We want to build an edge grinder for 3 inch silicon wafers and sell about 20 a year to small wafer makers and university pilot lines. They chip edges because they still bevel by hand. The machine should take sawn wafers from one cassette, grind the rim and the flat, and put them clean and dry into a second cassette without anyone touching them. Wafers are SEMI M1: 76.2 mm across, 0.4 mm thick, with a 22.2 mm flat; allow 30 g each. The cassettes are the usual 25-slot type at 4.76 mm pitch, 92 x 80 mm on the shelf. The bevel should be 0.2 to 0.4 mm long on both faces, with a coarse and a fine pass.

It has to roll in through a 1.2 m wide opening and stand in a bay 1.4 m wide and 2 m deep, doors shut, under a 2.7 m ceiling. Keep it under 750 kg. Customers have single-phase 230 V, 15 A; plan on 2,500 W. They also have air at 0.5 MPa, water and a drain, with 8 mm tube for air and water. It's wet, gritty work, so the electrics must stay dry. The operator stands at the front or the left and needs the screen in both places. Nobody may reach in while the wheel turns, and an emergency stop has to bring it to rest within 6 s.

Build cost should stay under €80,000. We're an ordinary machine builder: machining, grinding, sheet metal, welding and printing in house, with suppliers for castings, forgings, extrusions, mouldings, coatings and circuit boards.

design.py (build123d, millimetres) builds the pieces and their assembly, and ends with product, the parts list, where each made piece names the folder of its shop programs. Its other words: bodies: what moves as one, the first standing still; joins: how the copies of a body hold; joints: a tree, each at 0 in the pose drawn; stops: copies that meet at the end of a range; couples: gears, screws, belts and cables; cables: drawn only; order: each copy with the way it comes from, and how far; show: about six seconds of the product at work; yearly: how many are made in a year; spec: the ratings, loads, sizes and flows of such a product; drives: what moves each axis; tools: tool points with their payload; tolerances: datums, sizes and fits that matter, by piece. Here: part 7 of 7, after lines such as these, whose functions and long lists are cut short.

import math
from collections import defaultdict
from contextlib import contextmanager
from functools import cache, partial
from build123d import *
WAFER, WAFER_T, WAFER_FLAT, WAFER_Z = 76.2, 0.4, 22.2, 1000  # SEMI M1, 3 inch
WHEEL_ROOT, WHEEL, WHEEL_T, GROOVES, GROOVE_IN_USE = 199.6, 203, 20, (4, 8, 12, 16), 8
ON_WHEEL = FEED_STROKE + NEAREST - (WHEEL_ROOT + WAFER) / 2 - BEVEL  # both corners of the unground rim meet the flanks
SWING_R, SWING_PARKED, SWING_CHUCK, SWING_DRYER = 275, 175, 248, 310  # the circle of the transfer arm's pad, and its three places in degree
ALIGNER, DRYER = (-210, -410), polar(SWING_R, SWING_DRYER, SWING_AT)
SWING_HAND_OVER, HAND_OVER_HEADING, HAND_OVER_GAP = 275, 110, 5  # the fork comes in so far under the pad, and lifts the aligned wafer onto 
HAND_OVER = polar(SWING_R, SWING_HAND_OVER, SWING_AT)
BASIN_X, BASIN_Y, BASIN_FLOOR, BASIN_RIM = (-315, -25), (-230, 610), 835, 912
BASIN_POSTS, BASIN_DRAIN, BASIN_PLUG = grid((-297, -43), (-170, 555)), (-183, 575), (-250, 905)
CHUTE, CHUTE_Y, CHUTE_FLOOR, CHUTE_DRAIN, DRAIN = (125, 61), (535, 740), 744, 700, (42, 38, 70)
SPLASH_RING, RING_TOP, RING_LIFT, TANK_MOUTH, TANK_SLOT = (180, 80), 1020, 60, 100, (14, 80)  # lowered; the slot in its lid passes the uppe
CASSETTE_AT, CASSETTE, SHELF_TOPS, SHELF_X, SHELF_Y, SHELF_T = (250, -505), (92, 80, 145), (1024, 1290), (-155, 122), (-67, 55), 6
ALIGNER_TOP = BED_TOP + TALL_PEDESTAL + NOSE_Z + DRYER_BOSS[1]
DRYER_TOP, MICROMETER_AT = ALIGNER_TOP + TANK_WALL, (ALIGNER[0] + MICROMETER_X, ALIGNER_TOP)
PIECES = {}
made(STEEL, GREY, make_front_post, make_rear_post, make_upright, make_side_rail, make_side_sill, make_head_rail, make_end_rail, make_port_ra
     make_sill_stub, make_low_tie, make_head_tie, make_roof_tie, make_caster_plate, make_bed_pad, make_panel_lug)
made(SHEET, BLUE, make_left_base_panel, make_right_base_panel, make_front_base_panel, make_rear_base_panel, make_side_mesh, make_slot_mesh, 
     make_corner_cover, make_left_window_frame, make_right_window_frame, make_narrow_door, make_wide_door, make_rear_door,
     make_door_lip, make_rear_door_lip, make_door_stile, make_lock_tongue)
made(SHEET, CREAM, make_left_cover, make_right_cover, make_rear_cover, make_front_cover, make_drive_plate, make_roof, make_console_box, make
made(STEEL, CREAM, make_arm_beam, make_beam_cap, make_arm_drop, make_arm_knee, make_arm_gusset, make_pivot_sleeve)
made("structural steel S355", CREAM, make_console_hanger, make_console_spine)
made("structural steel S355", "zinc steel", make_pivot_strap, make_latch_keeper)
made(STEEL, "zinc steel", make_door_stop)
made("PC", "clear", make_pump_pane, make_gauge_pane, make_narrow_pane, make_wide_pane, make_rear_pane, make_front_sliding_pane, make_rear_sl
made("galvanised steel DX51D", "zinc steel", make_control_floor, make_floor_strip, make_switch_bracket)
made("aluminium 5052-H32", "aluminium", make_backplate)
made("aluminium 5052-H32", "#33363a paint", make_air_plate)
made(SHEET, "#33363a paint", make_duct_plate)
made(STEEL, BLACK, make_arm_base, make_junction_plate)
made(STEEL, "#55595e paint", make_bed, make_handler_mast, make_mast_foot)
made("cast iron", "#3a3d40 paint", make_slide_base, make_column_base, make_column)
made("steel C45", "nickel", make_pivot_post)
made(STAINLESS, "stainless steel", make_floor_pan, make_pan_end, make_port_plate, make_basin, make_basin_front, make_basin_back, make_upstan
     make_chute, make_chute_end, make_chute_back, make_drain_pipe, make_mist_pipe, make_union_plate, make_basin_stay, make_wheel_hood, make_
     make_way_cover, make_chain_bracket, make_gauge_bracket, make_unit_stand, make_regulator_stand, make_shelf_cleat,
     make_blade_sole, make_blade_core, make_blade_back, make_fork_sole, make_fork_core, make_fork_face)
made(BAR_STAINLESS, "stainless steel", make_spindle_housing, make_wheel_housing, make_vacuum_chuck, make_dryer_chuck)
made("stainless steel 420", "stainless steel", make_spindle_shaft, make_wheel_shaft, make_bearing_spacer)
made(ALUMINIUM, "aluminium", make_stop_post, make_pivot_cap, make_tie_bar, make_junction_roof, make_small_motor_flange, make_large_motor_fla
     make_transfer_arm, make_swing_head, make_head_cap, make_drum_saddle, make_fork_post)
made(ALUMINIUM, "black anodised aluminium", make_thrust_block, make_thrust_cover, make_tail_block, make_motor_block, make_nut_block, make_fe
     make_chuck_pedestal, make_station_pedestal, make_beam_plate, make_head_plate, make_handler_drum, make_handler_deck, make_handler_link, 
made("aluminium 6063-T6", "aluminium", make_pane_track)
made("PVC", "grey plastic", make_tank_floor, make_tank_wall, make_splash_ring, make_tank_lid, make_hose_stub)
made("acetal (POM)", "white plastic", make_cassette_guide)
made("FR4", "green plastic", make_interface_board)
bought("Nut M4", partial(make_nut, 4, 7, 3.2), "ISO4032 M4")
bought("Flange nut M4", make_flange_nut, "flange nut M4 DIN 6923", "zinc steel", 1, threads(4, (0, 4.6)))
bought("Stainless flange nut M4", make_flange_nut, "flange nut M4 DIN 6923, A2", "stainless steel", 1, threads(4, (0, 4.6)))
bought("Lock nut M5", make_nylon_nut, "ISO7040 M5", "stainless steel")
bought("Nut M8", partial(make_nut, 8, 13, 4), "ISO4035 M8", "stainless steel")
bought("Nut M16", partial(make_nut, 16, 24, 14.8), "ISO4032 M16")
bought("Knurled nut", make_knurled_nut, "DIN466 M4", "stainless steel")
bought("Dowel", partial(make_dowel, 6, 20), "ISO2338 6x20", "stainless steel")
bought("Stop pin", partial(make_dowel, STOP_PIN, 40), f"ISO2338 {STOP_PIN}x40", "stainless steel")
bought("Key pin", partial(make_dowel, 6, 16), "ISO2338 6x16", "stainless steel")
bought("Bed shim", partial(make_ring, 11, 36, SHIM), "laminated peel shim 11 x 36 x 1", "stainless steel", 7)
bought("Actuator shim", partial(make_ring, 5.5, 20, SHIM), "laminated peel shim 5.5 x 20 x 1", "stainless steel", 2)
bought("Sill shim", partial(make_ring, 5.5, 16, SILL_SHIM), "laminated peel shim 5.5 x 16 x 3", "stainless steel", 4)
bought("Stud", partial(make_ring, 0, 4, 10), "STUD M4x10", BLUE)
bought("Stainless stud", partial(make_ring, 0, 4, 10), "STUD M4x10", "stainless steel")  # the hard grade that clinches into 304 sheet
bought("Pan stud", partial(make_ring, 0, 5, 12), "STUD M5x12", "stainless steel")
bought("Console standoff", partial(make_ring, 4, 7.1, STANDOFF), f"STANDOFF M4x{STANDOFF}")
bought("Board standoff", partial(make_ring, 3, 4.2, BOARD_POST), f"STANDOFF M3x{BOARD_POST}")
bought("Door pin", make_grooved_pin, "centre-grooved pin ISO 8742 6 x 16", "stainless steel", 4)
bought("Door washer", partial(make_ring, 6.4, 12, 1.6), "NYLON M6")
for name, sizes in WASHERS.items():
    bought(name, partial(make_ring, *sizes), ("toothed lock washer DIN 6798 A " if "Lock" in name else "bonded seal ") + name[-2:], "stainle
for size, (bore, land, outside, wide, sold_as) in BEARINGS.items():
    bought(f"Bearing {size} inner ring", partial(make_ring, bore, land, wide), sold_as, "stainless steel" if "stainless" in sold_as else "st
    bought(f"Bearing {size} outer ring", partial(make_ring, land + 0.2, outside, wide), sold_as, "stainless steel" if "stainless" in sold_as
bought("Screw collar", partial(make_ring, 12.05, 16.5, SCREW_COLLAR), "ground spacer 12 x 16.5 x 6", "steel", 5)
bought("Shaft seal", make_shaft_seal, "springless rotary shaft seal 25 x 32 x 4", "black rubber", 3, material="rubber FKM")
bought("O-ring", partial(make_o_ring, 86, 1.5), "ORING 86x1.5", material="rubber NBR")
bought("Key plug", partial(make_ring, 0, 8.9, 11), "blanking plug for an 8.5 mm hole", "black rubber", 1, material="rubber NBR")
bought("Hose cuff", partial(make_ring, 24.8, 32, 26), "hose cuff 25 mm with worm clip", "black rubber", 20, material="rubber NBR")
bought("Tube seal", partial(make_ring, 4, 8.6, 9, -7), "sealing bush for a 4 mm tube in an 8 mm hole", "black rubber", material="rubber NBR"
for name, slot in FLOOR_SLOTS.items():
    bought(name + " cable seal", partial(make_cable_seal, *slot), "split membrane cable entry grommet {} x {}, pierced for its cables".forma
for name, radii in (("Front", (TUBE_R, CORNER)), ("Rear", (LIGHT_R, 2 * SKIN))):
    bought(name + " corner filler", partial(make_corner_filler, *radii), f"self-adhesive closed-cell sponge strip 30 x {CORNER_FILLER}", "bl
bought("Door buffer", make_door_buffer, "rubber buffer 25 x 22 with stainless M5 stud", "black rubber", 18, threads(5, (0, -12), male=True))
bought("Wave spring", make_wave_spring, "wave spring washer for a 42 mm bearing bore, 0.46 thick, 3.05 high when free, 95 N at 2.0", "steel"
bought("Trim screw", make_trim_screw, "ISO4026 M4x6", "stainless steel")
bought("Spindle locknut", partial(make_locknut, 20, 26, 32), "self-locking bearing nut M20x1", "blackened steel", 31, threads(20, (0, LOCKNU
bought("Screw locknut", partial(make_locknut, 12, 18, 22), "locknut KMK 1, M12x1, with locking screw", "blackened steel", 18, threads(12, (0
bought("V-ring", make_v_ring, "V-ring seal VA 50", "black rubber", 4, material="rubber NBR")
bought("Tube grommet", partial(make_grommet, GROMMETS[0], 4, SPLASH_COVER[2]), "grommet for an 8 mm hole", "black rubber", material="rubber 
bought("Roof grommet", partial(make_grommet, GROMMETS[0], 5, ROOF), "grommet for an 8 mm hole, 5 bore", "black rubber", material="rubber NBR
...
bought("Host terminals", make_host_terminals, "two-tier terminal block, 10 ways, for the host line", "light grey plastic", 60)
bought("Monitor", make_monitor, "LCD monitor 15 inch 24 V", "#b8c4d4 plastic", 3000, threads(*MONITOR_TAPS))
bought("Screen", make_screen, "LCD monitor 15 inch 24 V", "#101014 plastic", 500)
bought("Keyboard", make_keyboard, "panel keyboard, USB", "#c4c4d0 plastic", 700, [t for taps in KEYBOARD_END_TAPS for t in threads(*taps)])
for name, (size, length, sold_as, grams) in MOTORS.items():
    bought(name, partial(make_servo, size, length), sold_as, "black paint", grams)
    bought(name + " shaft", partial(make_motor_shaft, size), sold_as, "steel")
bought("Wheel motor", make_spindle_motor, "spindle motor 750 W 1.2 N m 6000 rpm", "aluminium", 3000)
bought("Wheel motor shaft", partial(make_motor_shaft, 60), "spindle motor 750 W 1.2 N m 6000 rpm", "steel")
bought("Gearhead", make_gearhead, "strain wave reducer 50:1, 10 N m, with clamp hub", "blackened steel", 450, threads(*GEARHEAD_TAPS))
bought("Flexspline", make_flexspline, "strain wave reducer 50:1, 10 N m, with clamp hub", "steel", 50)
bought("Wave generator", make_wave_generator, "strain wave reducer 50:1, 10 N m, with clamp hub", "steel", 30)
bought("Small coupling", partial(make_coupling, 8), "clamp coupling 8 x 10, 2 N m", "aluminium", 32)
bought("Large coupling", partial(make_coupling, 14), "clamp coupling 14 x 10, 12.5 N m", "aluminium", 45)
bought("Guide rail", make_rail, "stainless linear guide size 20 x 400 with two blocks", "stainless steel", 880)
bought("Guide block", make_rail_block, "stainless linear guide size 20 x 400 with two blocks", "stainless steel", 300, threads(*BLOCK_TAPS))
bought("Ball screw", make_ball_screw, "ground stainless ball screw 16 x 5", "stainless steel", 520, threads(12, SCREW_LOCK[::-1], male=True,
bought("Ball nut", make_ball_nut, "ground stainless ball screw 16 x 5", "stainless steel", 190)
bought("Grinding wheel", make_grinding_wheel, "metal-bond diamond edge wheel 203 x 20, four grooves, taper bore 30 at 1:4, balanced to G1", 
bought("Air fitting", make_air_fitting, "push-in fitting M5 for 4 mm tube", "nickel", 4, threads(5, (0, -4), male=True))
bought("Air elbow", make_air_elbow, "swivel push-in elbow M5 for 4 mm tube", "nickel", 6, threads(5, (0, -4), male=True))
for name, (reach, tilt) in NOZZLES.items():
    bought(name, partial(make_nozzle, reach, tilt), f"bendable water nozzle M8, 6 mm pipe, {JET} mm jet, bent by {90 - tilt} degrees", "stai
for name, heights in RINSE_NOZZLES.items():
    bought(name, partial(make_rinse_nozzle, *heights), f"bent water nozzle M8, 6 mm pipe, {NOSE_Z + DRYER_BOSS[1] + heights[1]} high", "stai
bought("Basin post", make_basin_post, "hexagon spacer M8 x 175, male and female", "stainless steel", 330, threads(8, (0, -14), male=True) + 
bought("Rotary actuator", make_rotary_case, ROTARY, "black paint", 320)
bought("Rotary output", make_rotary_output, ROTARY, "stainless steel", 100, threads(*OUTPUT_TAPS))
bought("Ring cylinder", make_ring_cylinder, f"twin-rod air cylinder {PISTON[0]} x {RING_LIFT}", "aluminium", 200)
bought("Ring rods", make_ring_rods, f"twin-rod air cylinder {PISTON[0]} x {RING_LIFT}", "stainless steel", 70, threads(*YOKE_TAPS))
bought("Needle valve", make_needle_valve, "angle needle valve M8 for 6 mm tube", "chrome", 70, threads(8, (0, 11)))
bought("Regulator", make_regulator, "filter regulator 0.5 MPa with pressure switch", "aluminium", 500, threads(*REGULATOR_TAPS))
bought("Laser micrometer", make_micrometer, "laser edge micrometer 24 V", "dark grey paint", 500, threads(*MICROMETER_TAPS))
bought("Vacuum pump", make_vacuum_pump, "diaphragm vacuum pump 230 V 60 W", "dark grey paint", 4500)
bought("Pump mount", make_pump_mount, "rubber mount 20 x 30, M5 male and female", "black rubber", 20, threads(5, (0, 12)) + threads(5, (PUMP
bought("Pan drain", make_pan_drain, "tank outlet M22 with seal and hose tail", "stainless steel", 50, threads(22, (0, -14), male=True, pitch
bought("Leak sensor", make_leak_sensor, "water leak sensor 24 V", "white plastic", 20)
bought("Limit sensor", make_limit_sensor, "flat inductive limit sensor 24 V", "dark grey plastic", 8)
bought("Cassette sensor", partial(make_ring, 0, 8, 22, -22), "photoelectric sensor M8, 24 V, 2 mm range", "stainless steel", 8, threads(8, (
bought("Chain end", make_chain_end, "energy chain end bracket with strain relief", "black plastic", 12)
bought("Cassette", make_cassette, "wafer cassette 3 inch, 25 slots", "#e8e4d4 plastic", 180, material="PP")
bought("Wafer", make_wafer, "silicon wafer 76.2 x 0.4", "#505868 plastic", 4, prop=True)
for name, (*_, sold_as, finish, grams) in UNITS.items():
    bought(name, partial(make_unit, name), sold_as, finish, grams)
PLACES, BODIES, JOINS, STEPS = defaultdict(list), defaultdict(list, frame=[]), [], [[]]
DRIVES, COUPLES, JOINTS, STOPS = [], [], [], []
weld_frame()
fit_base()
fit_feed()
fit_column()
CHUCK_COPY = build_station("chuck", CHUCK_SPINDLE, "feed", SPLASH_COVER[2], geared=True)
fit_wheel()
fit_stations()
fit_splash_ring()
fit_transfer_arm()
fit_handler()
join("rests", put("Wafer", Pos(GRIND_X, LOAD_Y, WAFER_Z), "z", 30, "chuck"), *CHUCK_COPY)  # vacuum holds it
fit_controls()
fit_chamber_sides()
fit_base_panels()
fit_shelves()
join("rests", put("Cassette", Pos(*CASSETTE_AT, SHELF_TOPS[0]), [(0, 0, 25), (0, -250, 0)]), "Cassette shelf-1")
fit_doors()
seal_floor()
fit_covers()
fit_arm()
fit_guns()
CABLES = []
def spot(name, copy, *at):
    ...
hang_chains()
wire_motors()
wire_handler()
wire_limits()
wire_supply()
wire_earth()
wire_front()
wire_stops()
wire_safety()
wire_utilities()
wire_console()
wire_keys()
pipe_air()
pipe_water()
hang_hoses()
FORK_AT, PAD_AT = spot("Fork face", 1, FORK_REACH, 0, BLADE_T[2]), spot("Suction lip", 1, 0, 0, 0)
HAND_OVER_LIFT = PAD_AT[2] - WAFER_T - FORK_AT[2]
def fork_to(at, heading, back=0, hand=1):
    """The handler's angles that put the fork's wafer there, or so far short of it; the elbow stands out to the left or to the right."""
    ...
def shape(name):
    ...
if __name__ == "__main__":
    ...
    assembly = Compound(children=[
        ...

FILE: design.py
        *[place * shape("Wheel motor shaft") for place in PLACES["Wheel motor shaft"]],  # Wheel motor shaft
        *[place * shape("Air fitting") for place in PLACES["Air fitting"]],  # Air fitting
        *[place * shape("Key plug") for place in PLACES["Key plug"]],  # Key plug
        *[place * shape("Way cover") for place in PLACES["Way cover"]],  # Way cover
        *[place * shape("Shutter") for place in PLACES["Shutter"]],  # Shutter
        *[place * shape("Shutter pane") for place in PLACES["Shutter pane"]],  # Shutter pane
        *[place * shape("Flange nut M4") for place in PLACES["Flange nut M4"]],  # Flange nut M4
        *[place * shape("Stainless flange nut M4") for place in PLACES["Stainless flange nut M4"]],  # Stainless flange nut M4
        *[place * shape("Nut M4") for place in PLACES["Nut M4"]],  # Nut M4
        *[place * shape("Spindle shaft") for place in PLACES["Spindle shaft"]],  # Spindle shaft
        *[place * shape("V-ring") for place in PLACES["V-ring"]],  # V-ring
        *[place * shape("Spindle housing") for place in PLACES["Spindle housing"]],  # Spindle housing
        *[place * shape("Shaft seal") for place in PLACES["Shaft seal"]],  # Shaft seal
        *[place * shape("O-ring") for place in PLACES["O-ring"]],  # O-ring
        *[place * shape("Gearhead") for place in PLACES["Gearhead"]],  # Gearhead
        *[place * shape("Flexspline") for place in PLACES["Flexspline"]],  # Flexspline
        *[place * shape("Wave generator") for place in PLACES["Wave generator"]],  # Wave generator
        *[place * shape("Small motor flange") for place in PLACES["Small motor flange"]],  # Small motor flange
        *[place * shape("Cap screw M4x55") for place in PLACES["Cap screw M4x55"]],  # Cap screw M4x55
        *[place * shape("Small servo") for place in PLACES["Small servo"]],  # Small servo
        *[place * shape("Small servo shaft") for place in PLACES["Small servo shaft"]],  # Small servo shaft
        *[place * shape("Vacuum chuck") for place in PLACES["Vacuum chuck"]],  # Vacuum chuck
        *[place * shape("Grinding wheel") for place in PLACES["Grinding wheel"]],  # Grinding wheel
        *[place * shape("Trim screw") for place in PLACES["Trim screw"]],  # Trim screw
        *[place * shape("Lock washer M5") for place in PLACES["Lock washer M5"]],  # Lock washer M5
        *[place * shape("Hood lid") for place in PLACES["Hood lid"]],  # Hood lid
        *[place * shape("Nozzle") for place in PLACES["Nozzle"]],  # Nozzle
        *[place * shape("Lower nozzle") for place in PLACES["Lower nozzle"]],  # Lower nozzle
        *[place * shape("Nut M8") for place in PLACES["Nut M8"]],  # Nut M8
        *[place * shape("Needle valve") for place in PLACES["Needle valve"]],  # Needle valve
        *[place * shape("Knurled nut") for place in PLACES["Knurled nut"]],  # Knurled nut
        *[place * shape("Station pedestal") for place in PLACES["Station pedestal"]],  # Station pedestal
        *[place * shape("Cap screw M4x16") for place in PLACES["Cap screw M4x16"]],  # Cap screw M4x16
        *[place * shape("Small coupling") for place in PLACES["Small coupling"]],  # Small coupling
        *[place * shape("Dryer chuck") for place in PLACES["Dryer chuck"]],  # Dryer chuck
        *[place * shape("Tank floor") for place in PLACES["Tank floor"]],  # Tank floor
        *[place * shape("Tank wall") for place in PLACES["Tank wall"]],  # Tank wall
        *[place * shape("Upper rinse nozzle") for place in PLACES["Upper rinse nozzle"]],  # Upper rinse nozzle
        *[place * shape("Lower rinse nozzle") for place in PLACES["Lower rinse nozzle"]],  # Lower rinse nozzle
        *[place * shape("Tube seal") for place in PLACES["Tube seal"]],  # Tube seal
        *[place * shape("Hose stub") for place in PLACES["Hose stub"]],  # Hose stub
        *[place * shape("Cap screw M5x25") for place in PLACES["Cap screw M5x25"]],  # Cap screw M5x25
        *[place * shape("Gauge bracket") for place in PLACES["Gauge bracket"]],  # Gauge bracket
        *[place * shape("Laser micrometer") for place in PLACES["Laser micrometer"]],  # Laser micrometer
        *[place * shape("Ring cylinder") for place in PLACES["Ring cylinder"]],  # Ring cylinder
        *[place * shape("Ring rods") for place in PLACES["Ring rods"]],  # Ring rods
        *[place * shape("Tank lid") for place in PLACES["Tank lid"]],  # Tank lid
        *[place * shape("Splash ring") for place in PLACES["Splash ring"]],  # Splash ring
        *[place * shape("Pad actuator") for place in PLACES["Pad actuator"]],  # Pad actuator
        *[place * shape("Pad slider") for place in PLACES["Pad slider"]],  # Pad slider
        *[place * shape("Pad screw") for place in PLACES["Pad screw"]],  # Pad screw
        *[place * shape("Small brake servo") for place in PLACES["Small brake servo"]],  # Small brake servo
        *[place * shape("Small brake servo shaft") for place in PLACES["Small brake servo shaft"]],  # Small brake servo shaft
        *[place * shape("Swing head") for place in PLACES["Swing head"]],  # Swing head
        *[place * shape("Head plate") for place in PLACES["Head plate"]],  # Head plate
        *[place * shape("Rotary actuator") for place in PLACES["Rotary actuator"]],  # Rotary actuator
        *[place * shape("Rotary output") for place in PLACES["Rotary output"]],  # Rotary output
        *[place * shape("Head cap") for place in PLACES["Head cap"]],  # Head cap
        *[place * shape("Cap screw M4x20") for place in PLACES["Cap screw M4x20"]],  # Cap screw M4x20
        *[place * shape("Cap screw M5x18") for place in PLACES["Cap screw M5x18"]],  # Cap screw M5x18
        *[place * shape("Transfer arm") for place in PLACES["Transfer arm"]],  # Transfer arm
        *[place * shape("Blade back") for place in PLACES["Blade back"]],  # Blade back
        *[place * shape("Blade core") for place in PLACES["Blade core"]],  # Blade core
        *[place * shape("Blade sole") for place in PLACES["Blade sole"]],  # Blade sole
        *[place * shape("Suction lip") for place in PLACES["Suction lip"]],  # Suction lip
        *[place * shape("Button screw M3x8") for place in PLACES["Button screw M3x8"]],  # Button screw M3x8
        *[place * shape("Air elbow") for place in PLACES["Air elbow"]],  # Air elbow
        *[place * shape("Handler mast") for place in PLACES["Handler mast"]],  # Handler mast
        *[place * shape("Mast foot") for place in PLACES["Mast foot"]],  # Mast foot
        *[place * shape("Actuator shim") for place in PLACES["Actuator shim"]],  # Actuator shim
        *[place * shape("Lift actuator") for place in PLACES["Lift actuator"]],  # Lift actuator
        *[place * shape("Lift slider") for place in PLACES["Lift slider"]],  # Lift slider
        *[place * shape("Lift screw") for place in PLACES["Lift screw"]],  # Lift screw
        *[place * shape("Drum saddle") for place in PLACES["Drum saddle"]],  # Drum saddle
        *[place * shape("Cap screw M8x25") for place in PLACES["Cap screw M8x25"]],  # Cap screw M8x25
        *[place * shape("Handler drum") for place in PLACES["Handler drum"]],  # Handler drum
        *[place * shape("Handler deck") for place in PLACES["Handler deck"]],  # Handler deck
        *[place * shape("Button screw M5x12") for place in PLACES["Button screw M5x12"]],  # Button screw M5x12
        *[place * shape("Handler link") for place in PLACES["Handler link"]],  # Handler link
        *[place * shape("Link lid") for place in PLACES["Link lid"]],  # Link lid
        *[place * shape("Fork post") for place in PLACES["Fork post"]],  # Fork post
        *[place * shape("Fork sole") for place in PLACES["Fork sole"]],  # Fork sole
        *[place * shape("Fork core") for place in PLACES["Fork core"]],  # Fork core
        *[place * shape("Fork face") for place in PLACES["Fork face"]],  # Fork face
        *[place * shape("Wafer") for place in PLACES["Wafer"]],  # Wafer
        *[place * shape("Control floor") for place in PLACES["Control floor"]],  # Control floor
        *[place * shape("Backplate") for place in PLACES["Backplate"]],  # Backplate
        *[place * shape("Board standoff") for place in PLACES["Board standoff"]],  # Board standoff
        *[place * shape("Interface board") for place in PLACES["Interface board"]],  # Interface board
        *[place * shape("Button screw M3x6") for place in PLACES["Button screw M3x6"]],  # Button screw M3x6
        *[place * shape("Earth lug") for place in PLACES["Earth lug"]],  # Earth lug
        *[place * shape("Lock washer M4") for place in PLACES["Lock washer M4"]],  # Lock washer M4
        *[place * shape("Servo drive 100 W") for place in PLACES["Servo drive 100 W"]],  # Servo drive 100 W
        *[place * shape("Servo drive 400 W") for place in PLACES["Servo drive 400 W"]],  # Servo drive 400 W
        *[place * shape("Inverter") for place in PLACES["Inverter"]],  # Inverter
        *[place * shape("Standstill monitor") for place in PLACES["Standstill monitor"]],  # Standstill monitor
        *[place * shape("Mains filter") for place in PLACES["Mains filter"]],  # Mains filter
        *[place * shape("Contactor") for place in PLACES["Contactor"]],  # Contactor
        *[place * shape("Safety relay") for place in PLACES["Safety relay"]],  # Safety relay
        *[place * shape("Guard relay") for place in PLACES["Guard relay"]],  # Guard relay
        *[place * shape("Power supply") for place in PLACES["Power supply"]],  # Power supply
        *[place * shape("Computer") for place in PLACES["Computer"]],  # Computer
        *[place * shape("Terminal strip") for place in PLACES["Terminal strip"]],  # Terminal strip
        *[place * shape("Earth bar") for place in PLACES["Earth bar"]],  # Earth bar
        *[place * shape("Cap screw M5x12") for place in PLACES["Cap screw M5x12"]],  # Cap screw M5x12
        *[place * shape("Switch bracket") for place in PLACES["Switch bracket"]],  # Switch bracket
        *[place * shape("Main switch") for place in PLACES["Main switch"]],  # Main switch
        *[place * shape("Cap screw M4x8") for place in PLACES["Cap screw M4x8"]],  # Cap screw M4x8
        *[place * shape("Front corner filler") for place in PLACES["Front corner filler"]],  # Front corner filler
        *[place * shape("Rear corner filler") for place in PLACES["Rear corner filler"]],  # Rear corner filler
        *[place * shape("Corner cover") for place in PLACES["Corner cover"]],  # Corner cover
        *[place * shape("Pane switch") for place in PLACES["Pane switch"]],  # Pane switch
        *[place * shape("Guard lock") for place in PLACES["Guard lock"]],  # Guard lock
        *[place * shape("Guard bolt") for place in PLACES["Guard bolt"]],  # Guard bolt
        *[place * shape("Sill shim") for place in PLACES["Sill shim"]],  # Sill shim
        *[place * shape("Left window frame") for place in PLACES["Left window frame"]],  # Left window frame
        *[place * shape("Pane lock") for place in PLACES["Pane lock"]],  # Pane lock
        *[place * shape("Lock plunger") for place in PLACES["Lock plunger"]],  # Lock plunger
        *[place * shape("Pane track") for place in PLACES["Pane track"]],  # Pane track
        *[place * shape("Front sliding pane") for place in PLACES["Front sliding pane"]],  # Front sliding pane
        *[place * shape("Pane pull") for place in PLACES["Pane pull"]],  # Pane pull
        *[place * shape("Pane magnet") for place in PLACES["Pane magnet"]],  # Pane magnet
        *[place * shape("Button screw M3x16") for place in PLACES["Button screw M3x16"]],  # Button screw M3x16
        *[place * shape("Rear sliding pane") for place in PLACES["Rear sliding pane"]],  # Rear sliding pane
        *[place * shape("Gun holder") for place in PLACES["Gun holder"]],  # Gun holder
        *[place * shape("Button screw M4x10") for place in PLACES["Button screw M4x10"]],  # Button screw M4x10
        *[place * shape("Right window frame") for place in PLACES["Right window frame"]],  # Right window frame
        *[place * shape("Front base panel") for place in PLACES["Front base panel"]],  # Front base panel
        *[place * shape("Slot mesh") for place in PLACES["Slot mesh"]],  # Slot mesh
        *[place * shape("Pump pane") for place in PLACES["Pump pane"]],  # Pump pane
        *[place * shape("Gauge pane") for place in PLACES["Gauge pane"]],  # Gauge pane
        *[place * shape("Recessed pull") for place in PLACES["Recessed pull"]],  # Recessed pull
        *[place * shape("Door stop") for place in PLACES["Door stop"]],  # Door stop
        *[place * shape("Button screw M5x16") for place in PLACES["Button screw M5x16"]],  # Button screw M5x16
        *[place * shape("Panel catch") for place in PLACES["Panel catch"]],  # Panel catch
        *[place * shape("Left base panel") for place in PLACES["Left base panel"]],  # Left base panel
        *[place * shape("Side mesh") for place in PLACES["Side mesh"]],  # Side mesh
        *[place * shape("Button screw M5x8") for place in PLACES["Button screw M5x8"]],  # Button screw M5x8
        *[place * shape("Right base panel") for place in PLACES["Right base panel"]],  # Right base panel
        *[place * shape("Rear base panel") for place in PLACES["Rear base panel"]],  # Rear base panel
        *[place * shape("Shelf cleat") for place in PLACES["Shelf cleat"]],  # Shelf cleat
        *[place * shape("Cassette shelf") for place in PLACES["Cassette shelf"]],  # Cassette shelf
        *[place * shape("Cassette sensor") for place in PLACES["Cassette sensor"]],  # Cassette sensor
        *[place * shape("Cassette guide") for place in PLACES["Cassette guide"]],  # Cassette guide
        *[place * shape("Cassette") for place in PLACES["Cassette"]],  # Cassette
        *[place * shape("Door catch") for place in PLACES["Door catch"]],  # Door catch
        *[place * shape("Pivot strap") for place in PLACES["Pivot strap"]],  # Pivot strap
        *[place * shape("Door pin") for place in PLACES["Door pin"]],  # Door pin
        *[place * shape("Door washer") for place in PLACES["Door washer"]],  # Door washer
        *[place * shape("Wide door") for place in PLACES["Wide door"]],  # Wide door
        *[place * shape("Wide mesh") for place in PLACES["Wide mesh"]],  # Wide mesh
        *[place * shape("Door lip") for place in PLACES["Door lip"]],  # Door lip
        *[place * shape("Door handle") for place in PLACES["Door handle"]],  # Door handle
        *[place * shape("Cap screw M5x8") for place in PLACES["Cap screw M5x8"]],  # Cap screw M5x8

        *[place * shape("Wide pane") for place in PLACES["Wide pane"]],  # Wide pane
        *[place * shape("Narrow door") for place in PLACES["Narrow door"]],  # Narrow door
        *[place * shape("Narrow mesh") for place in PLACES["Narrow mesh"]],  # Narrow mesh
        *[place * shape("Lock tongue") for place in PLACES["Lock tongue"]],  # Lock tongue
        *[place * shape("Door stile") for place in PLACES["Door stile"]],  # Door stile
        *[place * shape("Button screw M4x8") for place in PLACES["Button screw M4x8"]],  # Button screw M4x8
        *[place * shape("Door latch") for place in PLACES["Door latch"]],  # Door latch
        *[place * shape("Latch rotor") for place in PLACES["Latch rotor"]],  # Latch rotor
        *[place * shape("Latch cam") for place in PLACES["Latch cam"]],  # Latch cam
        *[place * shape("Narrow pane") for place in PLACES["Narrow pane"]],  # Narrow pane
        *[place * shape("Latch keeper") for place in PLACES["Latch keeper"]],  # Latch keeper
        *[place * shape("Rear door") for place in PLACES["Rear door"]],  # Rear door
        *[place * shape("Rear door lip") for place in PLACES["Rear door lip"]],  # Rear door lip
        *[place * shape("Rear pane") for place in PLACES["Rear pane"]],  # Rear pane
        *[place * shape("Front left cable seal") for place in PLACES["Front left cable seal"]],  # Front left cable seal
        *[place * shape("Rear left cable seal") for place in PLACES["Rear left cable seal"]],  # Rear left cable seal
        *[place * shape("Left cable seal") for place in PLACES["Left cable seal"]],  # Left cable seal
        *[place * shape("Front right cable seal") for place in PLACES["Front right cable seal"]],  # Front right cable seal
        *[place * shape("Rear right cable seal") for place in PLACES["Rear right cable seal"]],  # Rear right cable seal
        *[place * shape("Right cable seal") for place in PLACES["Right cable seal"]],  # Right cable seal
        *[place * shape("Front cable seal") for place in PLACES["Front cable seal"]],  # Front cable seal
        *[place * shape("Rear cable seal") for place in PLACES["Rear cable seal"]],  # Rear cable seal
        *[place * shape("Wheel cable seal") for place in PLACES["Wheel cable seal"]],  # Wheel cable seal
        *[place * shape("Floor strip") for place in PLACES["Floor strip"]],  # Floor strip
        *[place * shape("Roof") for place in PLACES["Roof"]],  # Roof
        *[place * shape("Roof grommet") for place in PLACES["Roof grommet"]],  # Roof grommet
        *[place * shape("Roof gland") for place in PLACES["Roof gland"]],  # Roof gland
        *[place * shape("Front cover") for place in PLACES["Front cover"]],  # Front cover
        *[place * shape("Drive plate") for place in PLACES["Drive plate"]],  # Drive plate
        *[place * shape("Cover handle") for place in PLACES["Cover handle"]],  # Cover handle
        *[place * shape("Signal lamp") for place in PLACES["Signal lamp"]],  # Signal lamp
        *[place * shape("Signal lens") for place in PLACES["Signal lens"]],  # Signal lens
        *[place * shape("Gauge blank") for place in PLACES["Gauge blank"]],  # Gauge blank
        *[place * shape("Power lamp") for place in PLACES["Power lamp"]],  # Power lamp
        *[place * shape("Start button") for place in PLACES["Start button"]],  # Start button
        *[place * shape("Halt button") for place in PLACES["Halt button"]],  # Halt button
        *[place * shape("Knob") for place in PLACES["Knob"]],  # Knob
        *[place * shape("Hour meter") for place in PLACES["Hour meter"]],  # Hour meter
        *[place * shape("Pressure display") for place in PLACES["Pressure display"]],  # Pressure display
        *[place * shape("Disk drive") for place in PLACES["Disk drive"]],  # Disk drive
        *[place * shape("Left cover") for place in PLACES["Left cover"]],  # Left cover
        *[place * shape("Stop collar") for place in PLACES["Stop collar"]],  # Stop collar
        *[place * shape("Stop button") for place in PLACES["Stop button"]],  # Stop button
        *[place * shape("Right cover") for place in PLACES["Right cover"]],  # Right cover
        *[place * shape("Fan guard") for place in PLACES["Fan guard"]],  # Fan guard
        *[place * shape("Filter mat") for place in PLACES["Filter mat"]],  # Filter mat
        *[place * shape("Button screw M4x20") for place in PLACES["Button screw M4x20"]],  # Button screw M4x20
        *[place * shape("Rear cover") for place in PLACES["Rear cover"]],  # Rear cover
        *[place * shape("Fan") for place in PLACES["Fan"]],  # Fan
        *[place * shape("Arm base") for place in PLACES["Arm base"]],  # Arm base
        *[place * shape("Pivot post") for place in PLACES["Pivot post"]],  # Pivot post
        *[place * shape("Stop post") for place in PLACES["Stop post"]],  # Stop post
        *[place * shape("Cap screw M8x60") for place in PLACES["Cap screw M8x60"]],  # Cap screw M8x60
        *[place * shape("Host terminals") for place in PLACES["Host terminals"]],  # Host terminals
        *[place * shape("Junction post") for place in PLACES["Junction post"]],  # Junction post
        *[place * shape("Junction plate") for place in PLACES["Junction plate"]],  # Junction plate
        *[place * shape("Junction roof") for place in PLACES["Junction roof"]],  # Junction roof
        *[place * shape("Arm beam") for place in PLACES["Arm beam"]],  # Arm beam
        *[place * shape("Pivot sleeve") for place in PLACES["Pivot sleeve"]],  # Pivot sleeve
        *[place * shape("Beam cap") for place in PLACES["Beam cap"]],  # Beam cap
        *[place * shape("Arm grommet") for place in PLACES["Arm grommet"]],  # Arm grommet
        *[place * shape("Beam plate") for place in PLACES["Beam plate"]],  # Beam plate
        *[place * shape("Arm drop") for place in PLACES["Arm drop"]],  # Arm drop
        *[place * shape("Arm knee") for place in PLACES["Arm knee"]],  # Arm knee
        *[place * shape("Pivot bush") for place in PLACES["Pivot bush"]],  # Pivot bush
        *[place * shape("Arm gusset") for place in PLACES["Arm gusset"]],  # Arm gusset
        *[place * shape("Console hanger") for place in PLACES["Console hanger"]],  # Console hanger
        *[place * shape("Tie bar") for place in PLACES["Tie bar"]],  # Tie bar
        *[place * shape("Console box") for place in PLACES["Console box"]],  # Console box
        *[place * shape("Console standoff") for place in PLACES["Console standoff"]],  # Console standoff
        *[place * shape("Key terminals") for place in PLACES["Key terminals"]],  # Key terminals
        *[place * shape("Console spine") for place in PLACES["Console spine"]],  # Console spine
        *[place * shape("Monitor") for place in PLACES["Monitor"]],  # Monitor
        *[place * shape("Screen") for place in PLACES["Screen"]],  # Screen
        *[place * shape("Keyboard tray") for place in PLACES["Keyboard tray"]],  # Keyboard tray
        *[place * shape("Cable grommet") for place in PLACES["Cable grommet"]],  # Cable grommet
        *[place * shape("Keyboard") for place in PLACES["Keyboard"]],  # Keyboard
        *[place * shape("Round green key") for place in PLACES["Round green key"]],  # Round green key
        *[place * shape("Round black key") for place in PLACES["Round black key"]],  # Round black key
        *[place * shape("Round red key") for place in PLACES["Round red key"]],  # Round red key
        *[place * shape("Square blue key") for place in PLACES["Square blue key"]],  # Square blue key
        *[place * shape("Square red key") for place in PLACES["Square red key"]],  # Square red key
        *[place * shape("Square green key") for place in PLACES["Square green key"]],  # Square green key
        *[place * shape("Square white key") for place in PLACES["Square white key"]],  # Square white key
        *[place * shape("Square amber key") for place in PLACES["Square amber key"]],  # Square amber key
        *[place * shape("Jog switch") for place in PLACES["Jog switch"]],  # Jog switch
        *[place * shape("Key switch") for place in PLACES["Key switch"]],  # Key switch
        *[place * shape("Data socket") for place in PLACES["Data socket"]],  # Data socket
        *[place * shape("Console back") for place in PLACES["Console back"]],  # Console back
        *[place * shape("Thrust washer") for place in PLACES["Thrust washer"]],  # Thrust washer
        *[place * shape("Disc spring") for place in PLACES["Disc spring"]],  # Disc spring
        *[place * shape("Pivot cap") for place in PLACES["Pivot cap"]],  # Pivot cap
        *[place * shape("Lock washer M8") for place in PLACES["Lock washer M8"]],  # Lock washer M8
        *[place * shape("Cap screw M8x20") for place in PLACES["Cap screw M8x20"]],  # Cap screw M8x20
        *[place * shape("Wash gun") for place in PLACES["Wash gun"]],  # Wash gun
    ])

product = {
    "name": "Wafer edge grinder",
    "yearly": 20,
    "pieces": {name: told for name, (_, told) in PIECES.items()},
    "bodies": BODIES,
    "joins": JOINS,
    "joints": JOINTS,
    "stops": STOPS,
    "couples": COUPLES,
    "drives": DRIVES,
    "tools": [{"on": "Fork face-1", "at": FORK_AT, "payload_kg": 0.03}, {"on": "Blade sole-1", "at": PAD_AT, "payload_kg": 0.03}],
    "tolerances": {"together": [["Slide base", "Bed"], ["Slide base", "Column"], ["Column", "Column base"], ["Column base", "Bed"], ["Spindle bracket", "Groove saddle"], ["Station pedestal", "Bed"]]},  # aligned first; then their dowel holes are reamed in line
    # Mains: 230 V, 15 A through the roof gland, the lockable main switch with its earth-leakage trip, and the filter to the terminal strip. The earth bar has a lead to the backplate, the frame, the roof and each upper cover.
    # Drive rail: 230 V, 10 A from the strip through both contactors to the inverter, and on from drive to drive.
    # Control rail: 24 V, 10 A from the power supply to the strip (computer, monitor, lamps, sensors, safety and guard relays, standstill monitor) and to the interface board (fuse 4 A).
    # Brake rail: 24 V, 0.9 A from the board's fuse, out at J9.1, through instant contacts of the safety relay and the guard relay in series, and back at J9.2 (a 4 mm lead of two cores). It has no other feed.
    # Field bus: 5 mm cables from the computer through the eleven servo drives to the inverter's control plug, which takes its run and speed from them.
    # Handler lift, aligner, dryer, chuck and pad lift: servo drives 100 W 1, 5, 6, 7 and 9, 3.2 A peak; an 8 mm hybrid cable each, with phases, earth and encoder.
    # Shoulder, elbow, wrist and swing: servo drives 100 W 2, 3, 4 and 8, limited to 0.6 A; a 4 mm hybrid cable each, the handler's through the lift's chain and the hollow shafts.
    # Splash ring: one station of the valve manifold, two 4 mm tubes.
    # Feed and groove: servo drives 400 W 1 and 2, 9.3 A peak; the same cable, 1 mm2; two limit sensors each, 3 mm leads to the drive. Wheel: the inverter, 5 A; a 10 mm screened cable.
    # Brakes of handler lift, pad lift and groove: board outputs 1 to 3, on the brake rail, 0.3 A each, 4 mm leads to the drives' brake plugs and on in the hybrid cables.
    # Grinding water: board output 4. Rinse and flow switch: the I/O card by way of the strip. Fans: board outputs 5 and 6, 0.5 A each, which are not switched: they run through every stop. Vacuum pump: 230 V from a 2 A fuse terminal, 6 mm cable.
    # Valve manifold, pressure switch, the fork's vacuum switch and leak sensor (which shuts the water off): the I/O card by way of the strip, 5 and 4 mm cables. Laser micrometer and both cassette sensors: the second strip.
    # Both stop buttons: two channels of the safety relay. At once it takes the torque off all eleven servo drives (a 5 mm cable from drive to drive),
    # sets the brakes by opening the brake rail, whatever the computer asks, and orders the inverter's safe stop (5 mm), which brakes the wheel in 4.2 s at rated torque.
    # After 5 s it drops both contactors, each by a coil lead of its own; chuck vacuum stays on.
    # The switches of the four doors and four panes, and the locks' contacts: two channels of the guard relay. Its contacts lie in series with the safety relay's instant ones (4 mm),
    # so an open guard takes the torque off and sets the brakes, but leaves the contactors in and the drives alive.
    # Request to open: the console's white key. The computer ends the wafer, parks the axes and stops wheel and dryer; then its I/O card opens the guard relay and signals the standstill monitor (a 4 mm lead to each).
    # Guard locks: 0.25 A each from the standstill monitor, 5 mm cables with their contacts. It draws the bolts on that request or after an emergency stop, once the relay is off and the wheel motor's voltage (5 mm) has died away.
    # Without power a triangular key draws the front bolt through the wide leaf, and then the other three from inside.
    # Front buttons, lamps and the four vacuum switches: the second strip, 4 mm leads. Console keys, jog switch and key switch: a 3 mm lead each to the key terminals, and a 7 mm cable of 16 cores to the I/O card.
    # The roof conduit holds that cable and five more: the stop button's own, the monitor's two (24 V and video), keyboard and data socket.
    "cables": CABLES,
    "order": STEPS[0],
    "show": [
        {"move": {"feed": ON_WHEEL, "wheel": 720, "console": 50, **fork_to(CASSETTE_AT, -90, 110)}, "seconds": 0.7},
        {"move": {"chuck": 180, "wheel": 1800, "lift": SHELF_TOPS[1] - SHELF_TOPS[0]}, "seconds": 0.4, "steady": True},
        {"move": {"chuck": 360, "wheel": 2880, **fork_to(CASSETTE_AT, -90)}, "seconds": 0.4, "steady": True},
        {"move": {"feed": ON_WHEEL - 10, "wheel": 3240, **fork_to(CASSETTE_AT, -90, 110)}, "seconds": 0.3},
        {"move": {"groove": GROOVES[2] - GROOVE_IN_USE, "wheel": 3600, "lift": 130}, "seconds": 0.3},
        {"move": {"feed": ON_WHEEL, "wheel": 3960, "lift": 0}, "seconds": 0.3},
        {"move": {"chuck": 720, "wheel": 5760, **fork_to(ALIGNER, 205, 70)}, "seconds": 0.7, "steady": True},
        {"move": {"feed": 0, "lift": ALIGNER_TOP + 4 - FORK_AT[2]}, "seconds": 0.5},
        {"move": {"swing": SWING_CHUCK - SWING_PARKED, "groove": 0, **fork_to(ALIGNER, 205)}, "seconds": 0.5},
        {"move": {"pad": WAFER_Z + WAFER_T - PAD_AT[2], "lift": ALIGNER_TOP - 2 - FORK_AT[2]}, "seconds": 0.3},
        {"move": {"pad": 0, "aligner": 360}, "seconds": 0.4},
        {"move": {"swing": SWING_DRYER - SWING_PARKED, "lift": ALIGNER_TOP + 4 - FORK_AT[2]}, "seconds": 0.4},
        {"move": {"pad": DRYER_TOP + WAFER_T - PAD_AT[2], **fork_to(ALIGNER, 205, 70)}, "seconds": 0.3},
        {"move": {"pad": 0, "lift": 0}, "seconds": 0.2},
        {"move": fork_to(HAND_OVER, HAND_OVER_HEADING, 90, -1), "seconds": 0.7},
        {"move": {"swing": SWING_HAND_OVER - SWING_PARKED, "lift": HAND_OVER_LIFT - HAND_OVER_GAP}, "seconds": 0.3},
        {"move": {"ring": RING_LIFT, **fork_to(HAND_OVER, HAND_OVER_HEADING, 0, -1)}, "seconds": 0.3},
        {"move": {"dryer": 360, "lift": HAND_OVER_LIFT}, "seconds": 0.2, "steady": True},
        {"move": {"dryer": 720, "lift": HAND_OVER_LIFT - HAND_OVER_GAP}, "seconds": 0.2, "steady": True},
        {"move": {"dryer": 1440, "swing": SWING_CHUCK - SWING_PARKED}, "seconds": 0.3, "steady": True},
        {"move": {"dryer": 2160, "pad": WAFER_Z + WAFER_T - PAD_AT[2], "lift": 0}, "seconds": 0.3, "steady": True},
        {"move": {"ring": 0, "pad": 0, **fork_to(DRYER, 85, 110, -1)}, "seconds": 0.3},
        {"move": {"swing": 0, "lift": DRYER_TOP - 2 - FORK_AT[2]}, "seconds": 0.4},
        {"move": {"console": 0, **fork_to(DRYER, 85, 0, -1)}, "seconds": 0.5},
    ],
    "spec": {
        "grams": 600000,
        "volts": 230,
        "watts": 2500,
        "flows": [
            {"of": "air", "bar": 0.8, "in": (*ALIGNER, ALIGNER_TOP - 1), "out": spot("Air fitting", 3, 0, 0, 13), "bore": 2.5},
            {"of": "water", "bar": 0.02, "in": (*BASIN_DRAIN, BASIN_FLOOR + 1), "out": (BASIN_DRAIN[0], CHUTE_DRAIN, CHUTE_FLOOR - DRAIN[2] + 2), "bore": 30},
        ],
    },
}
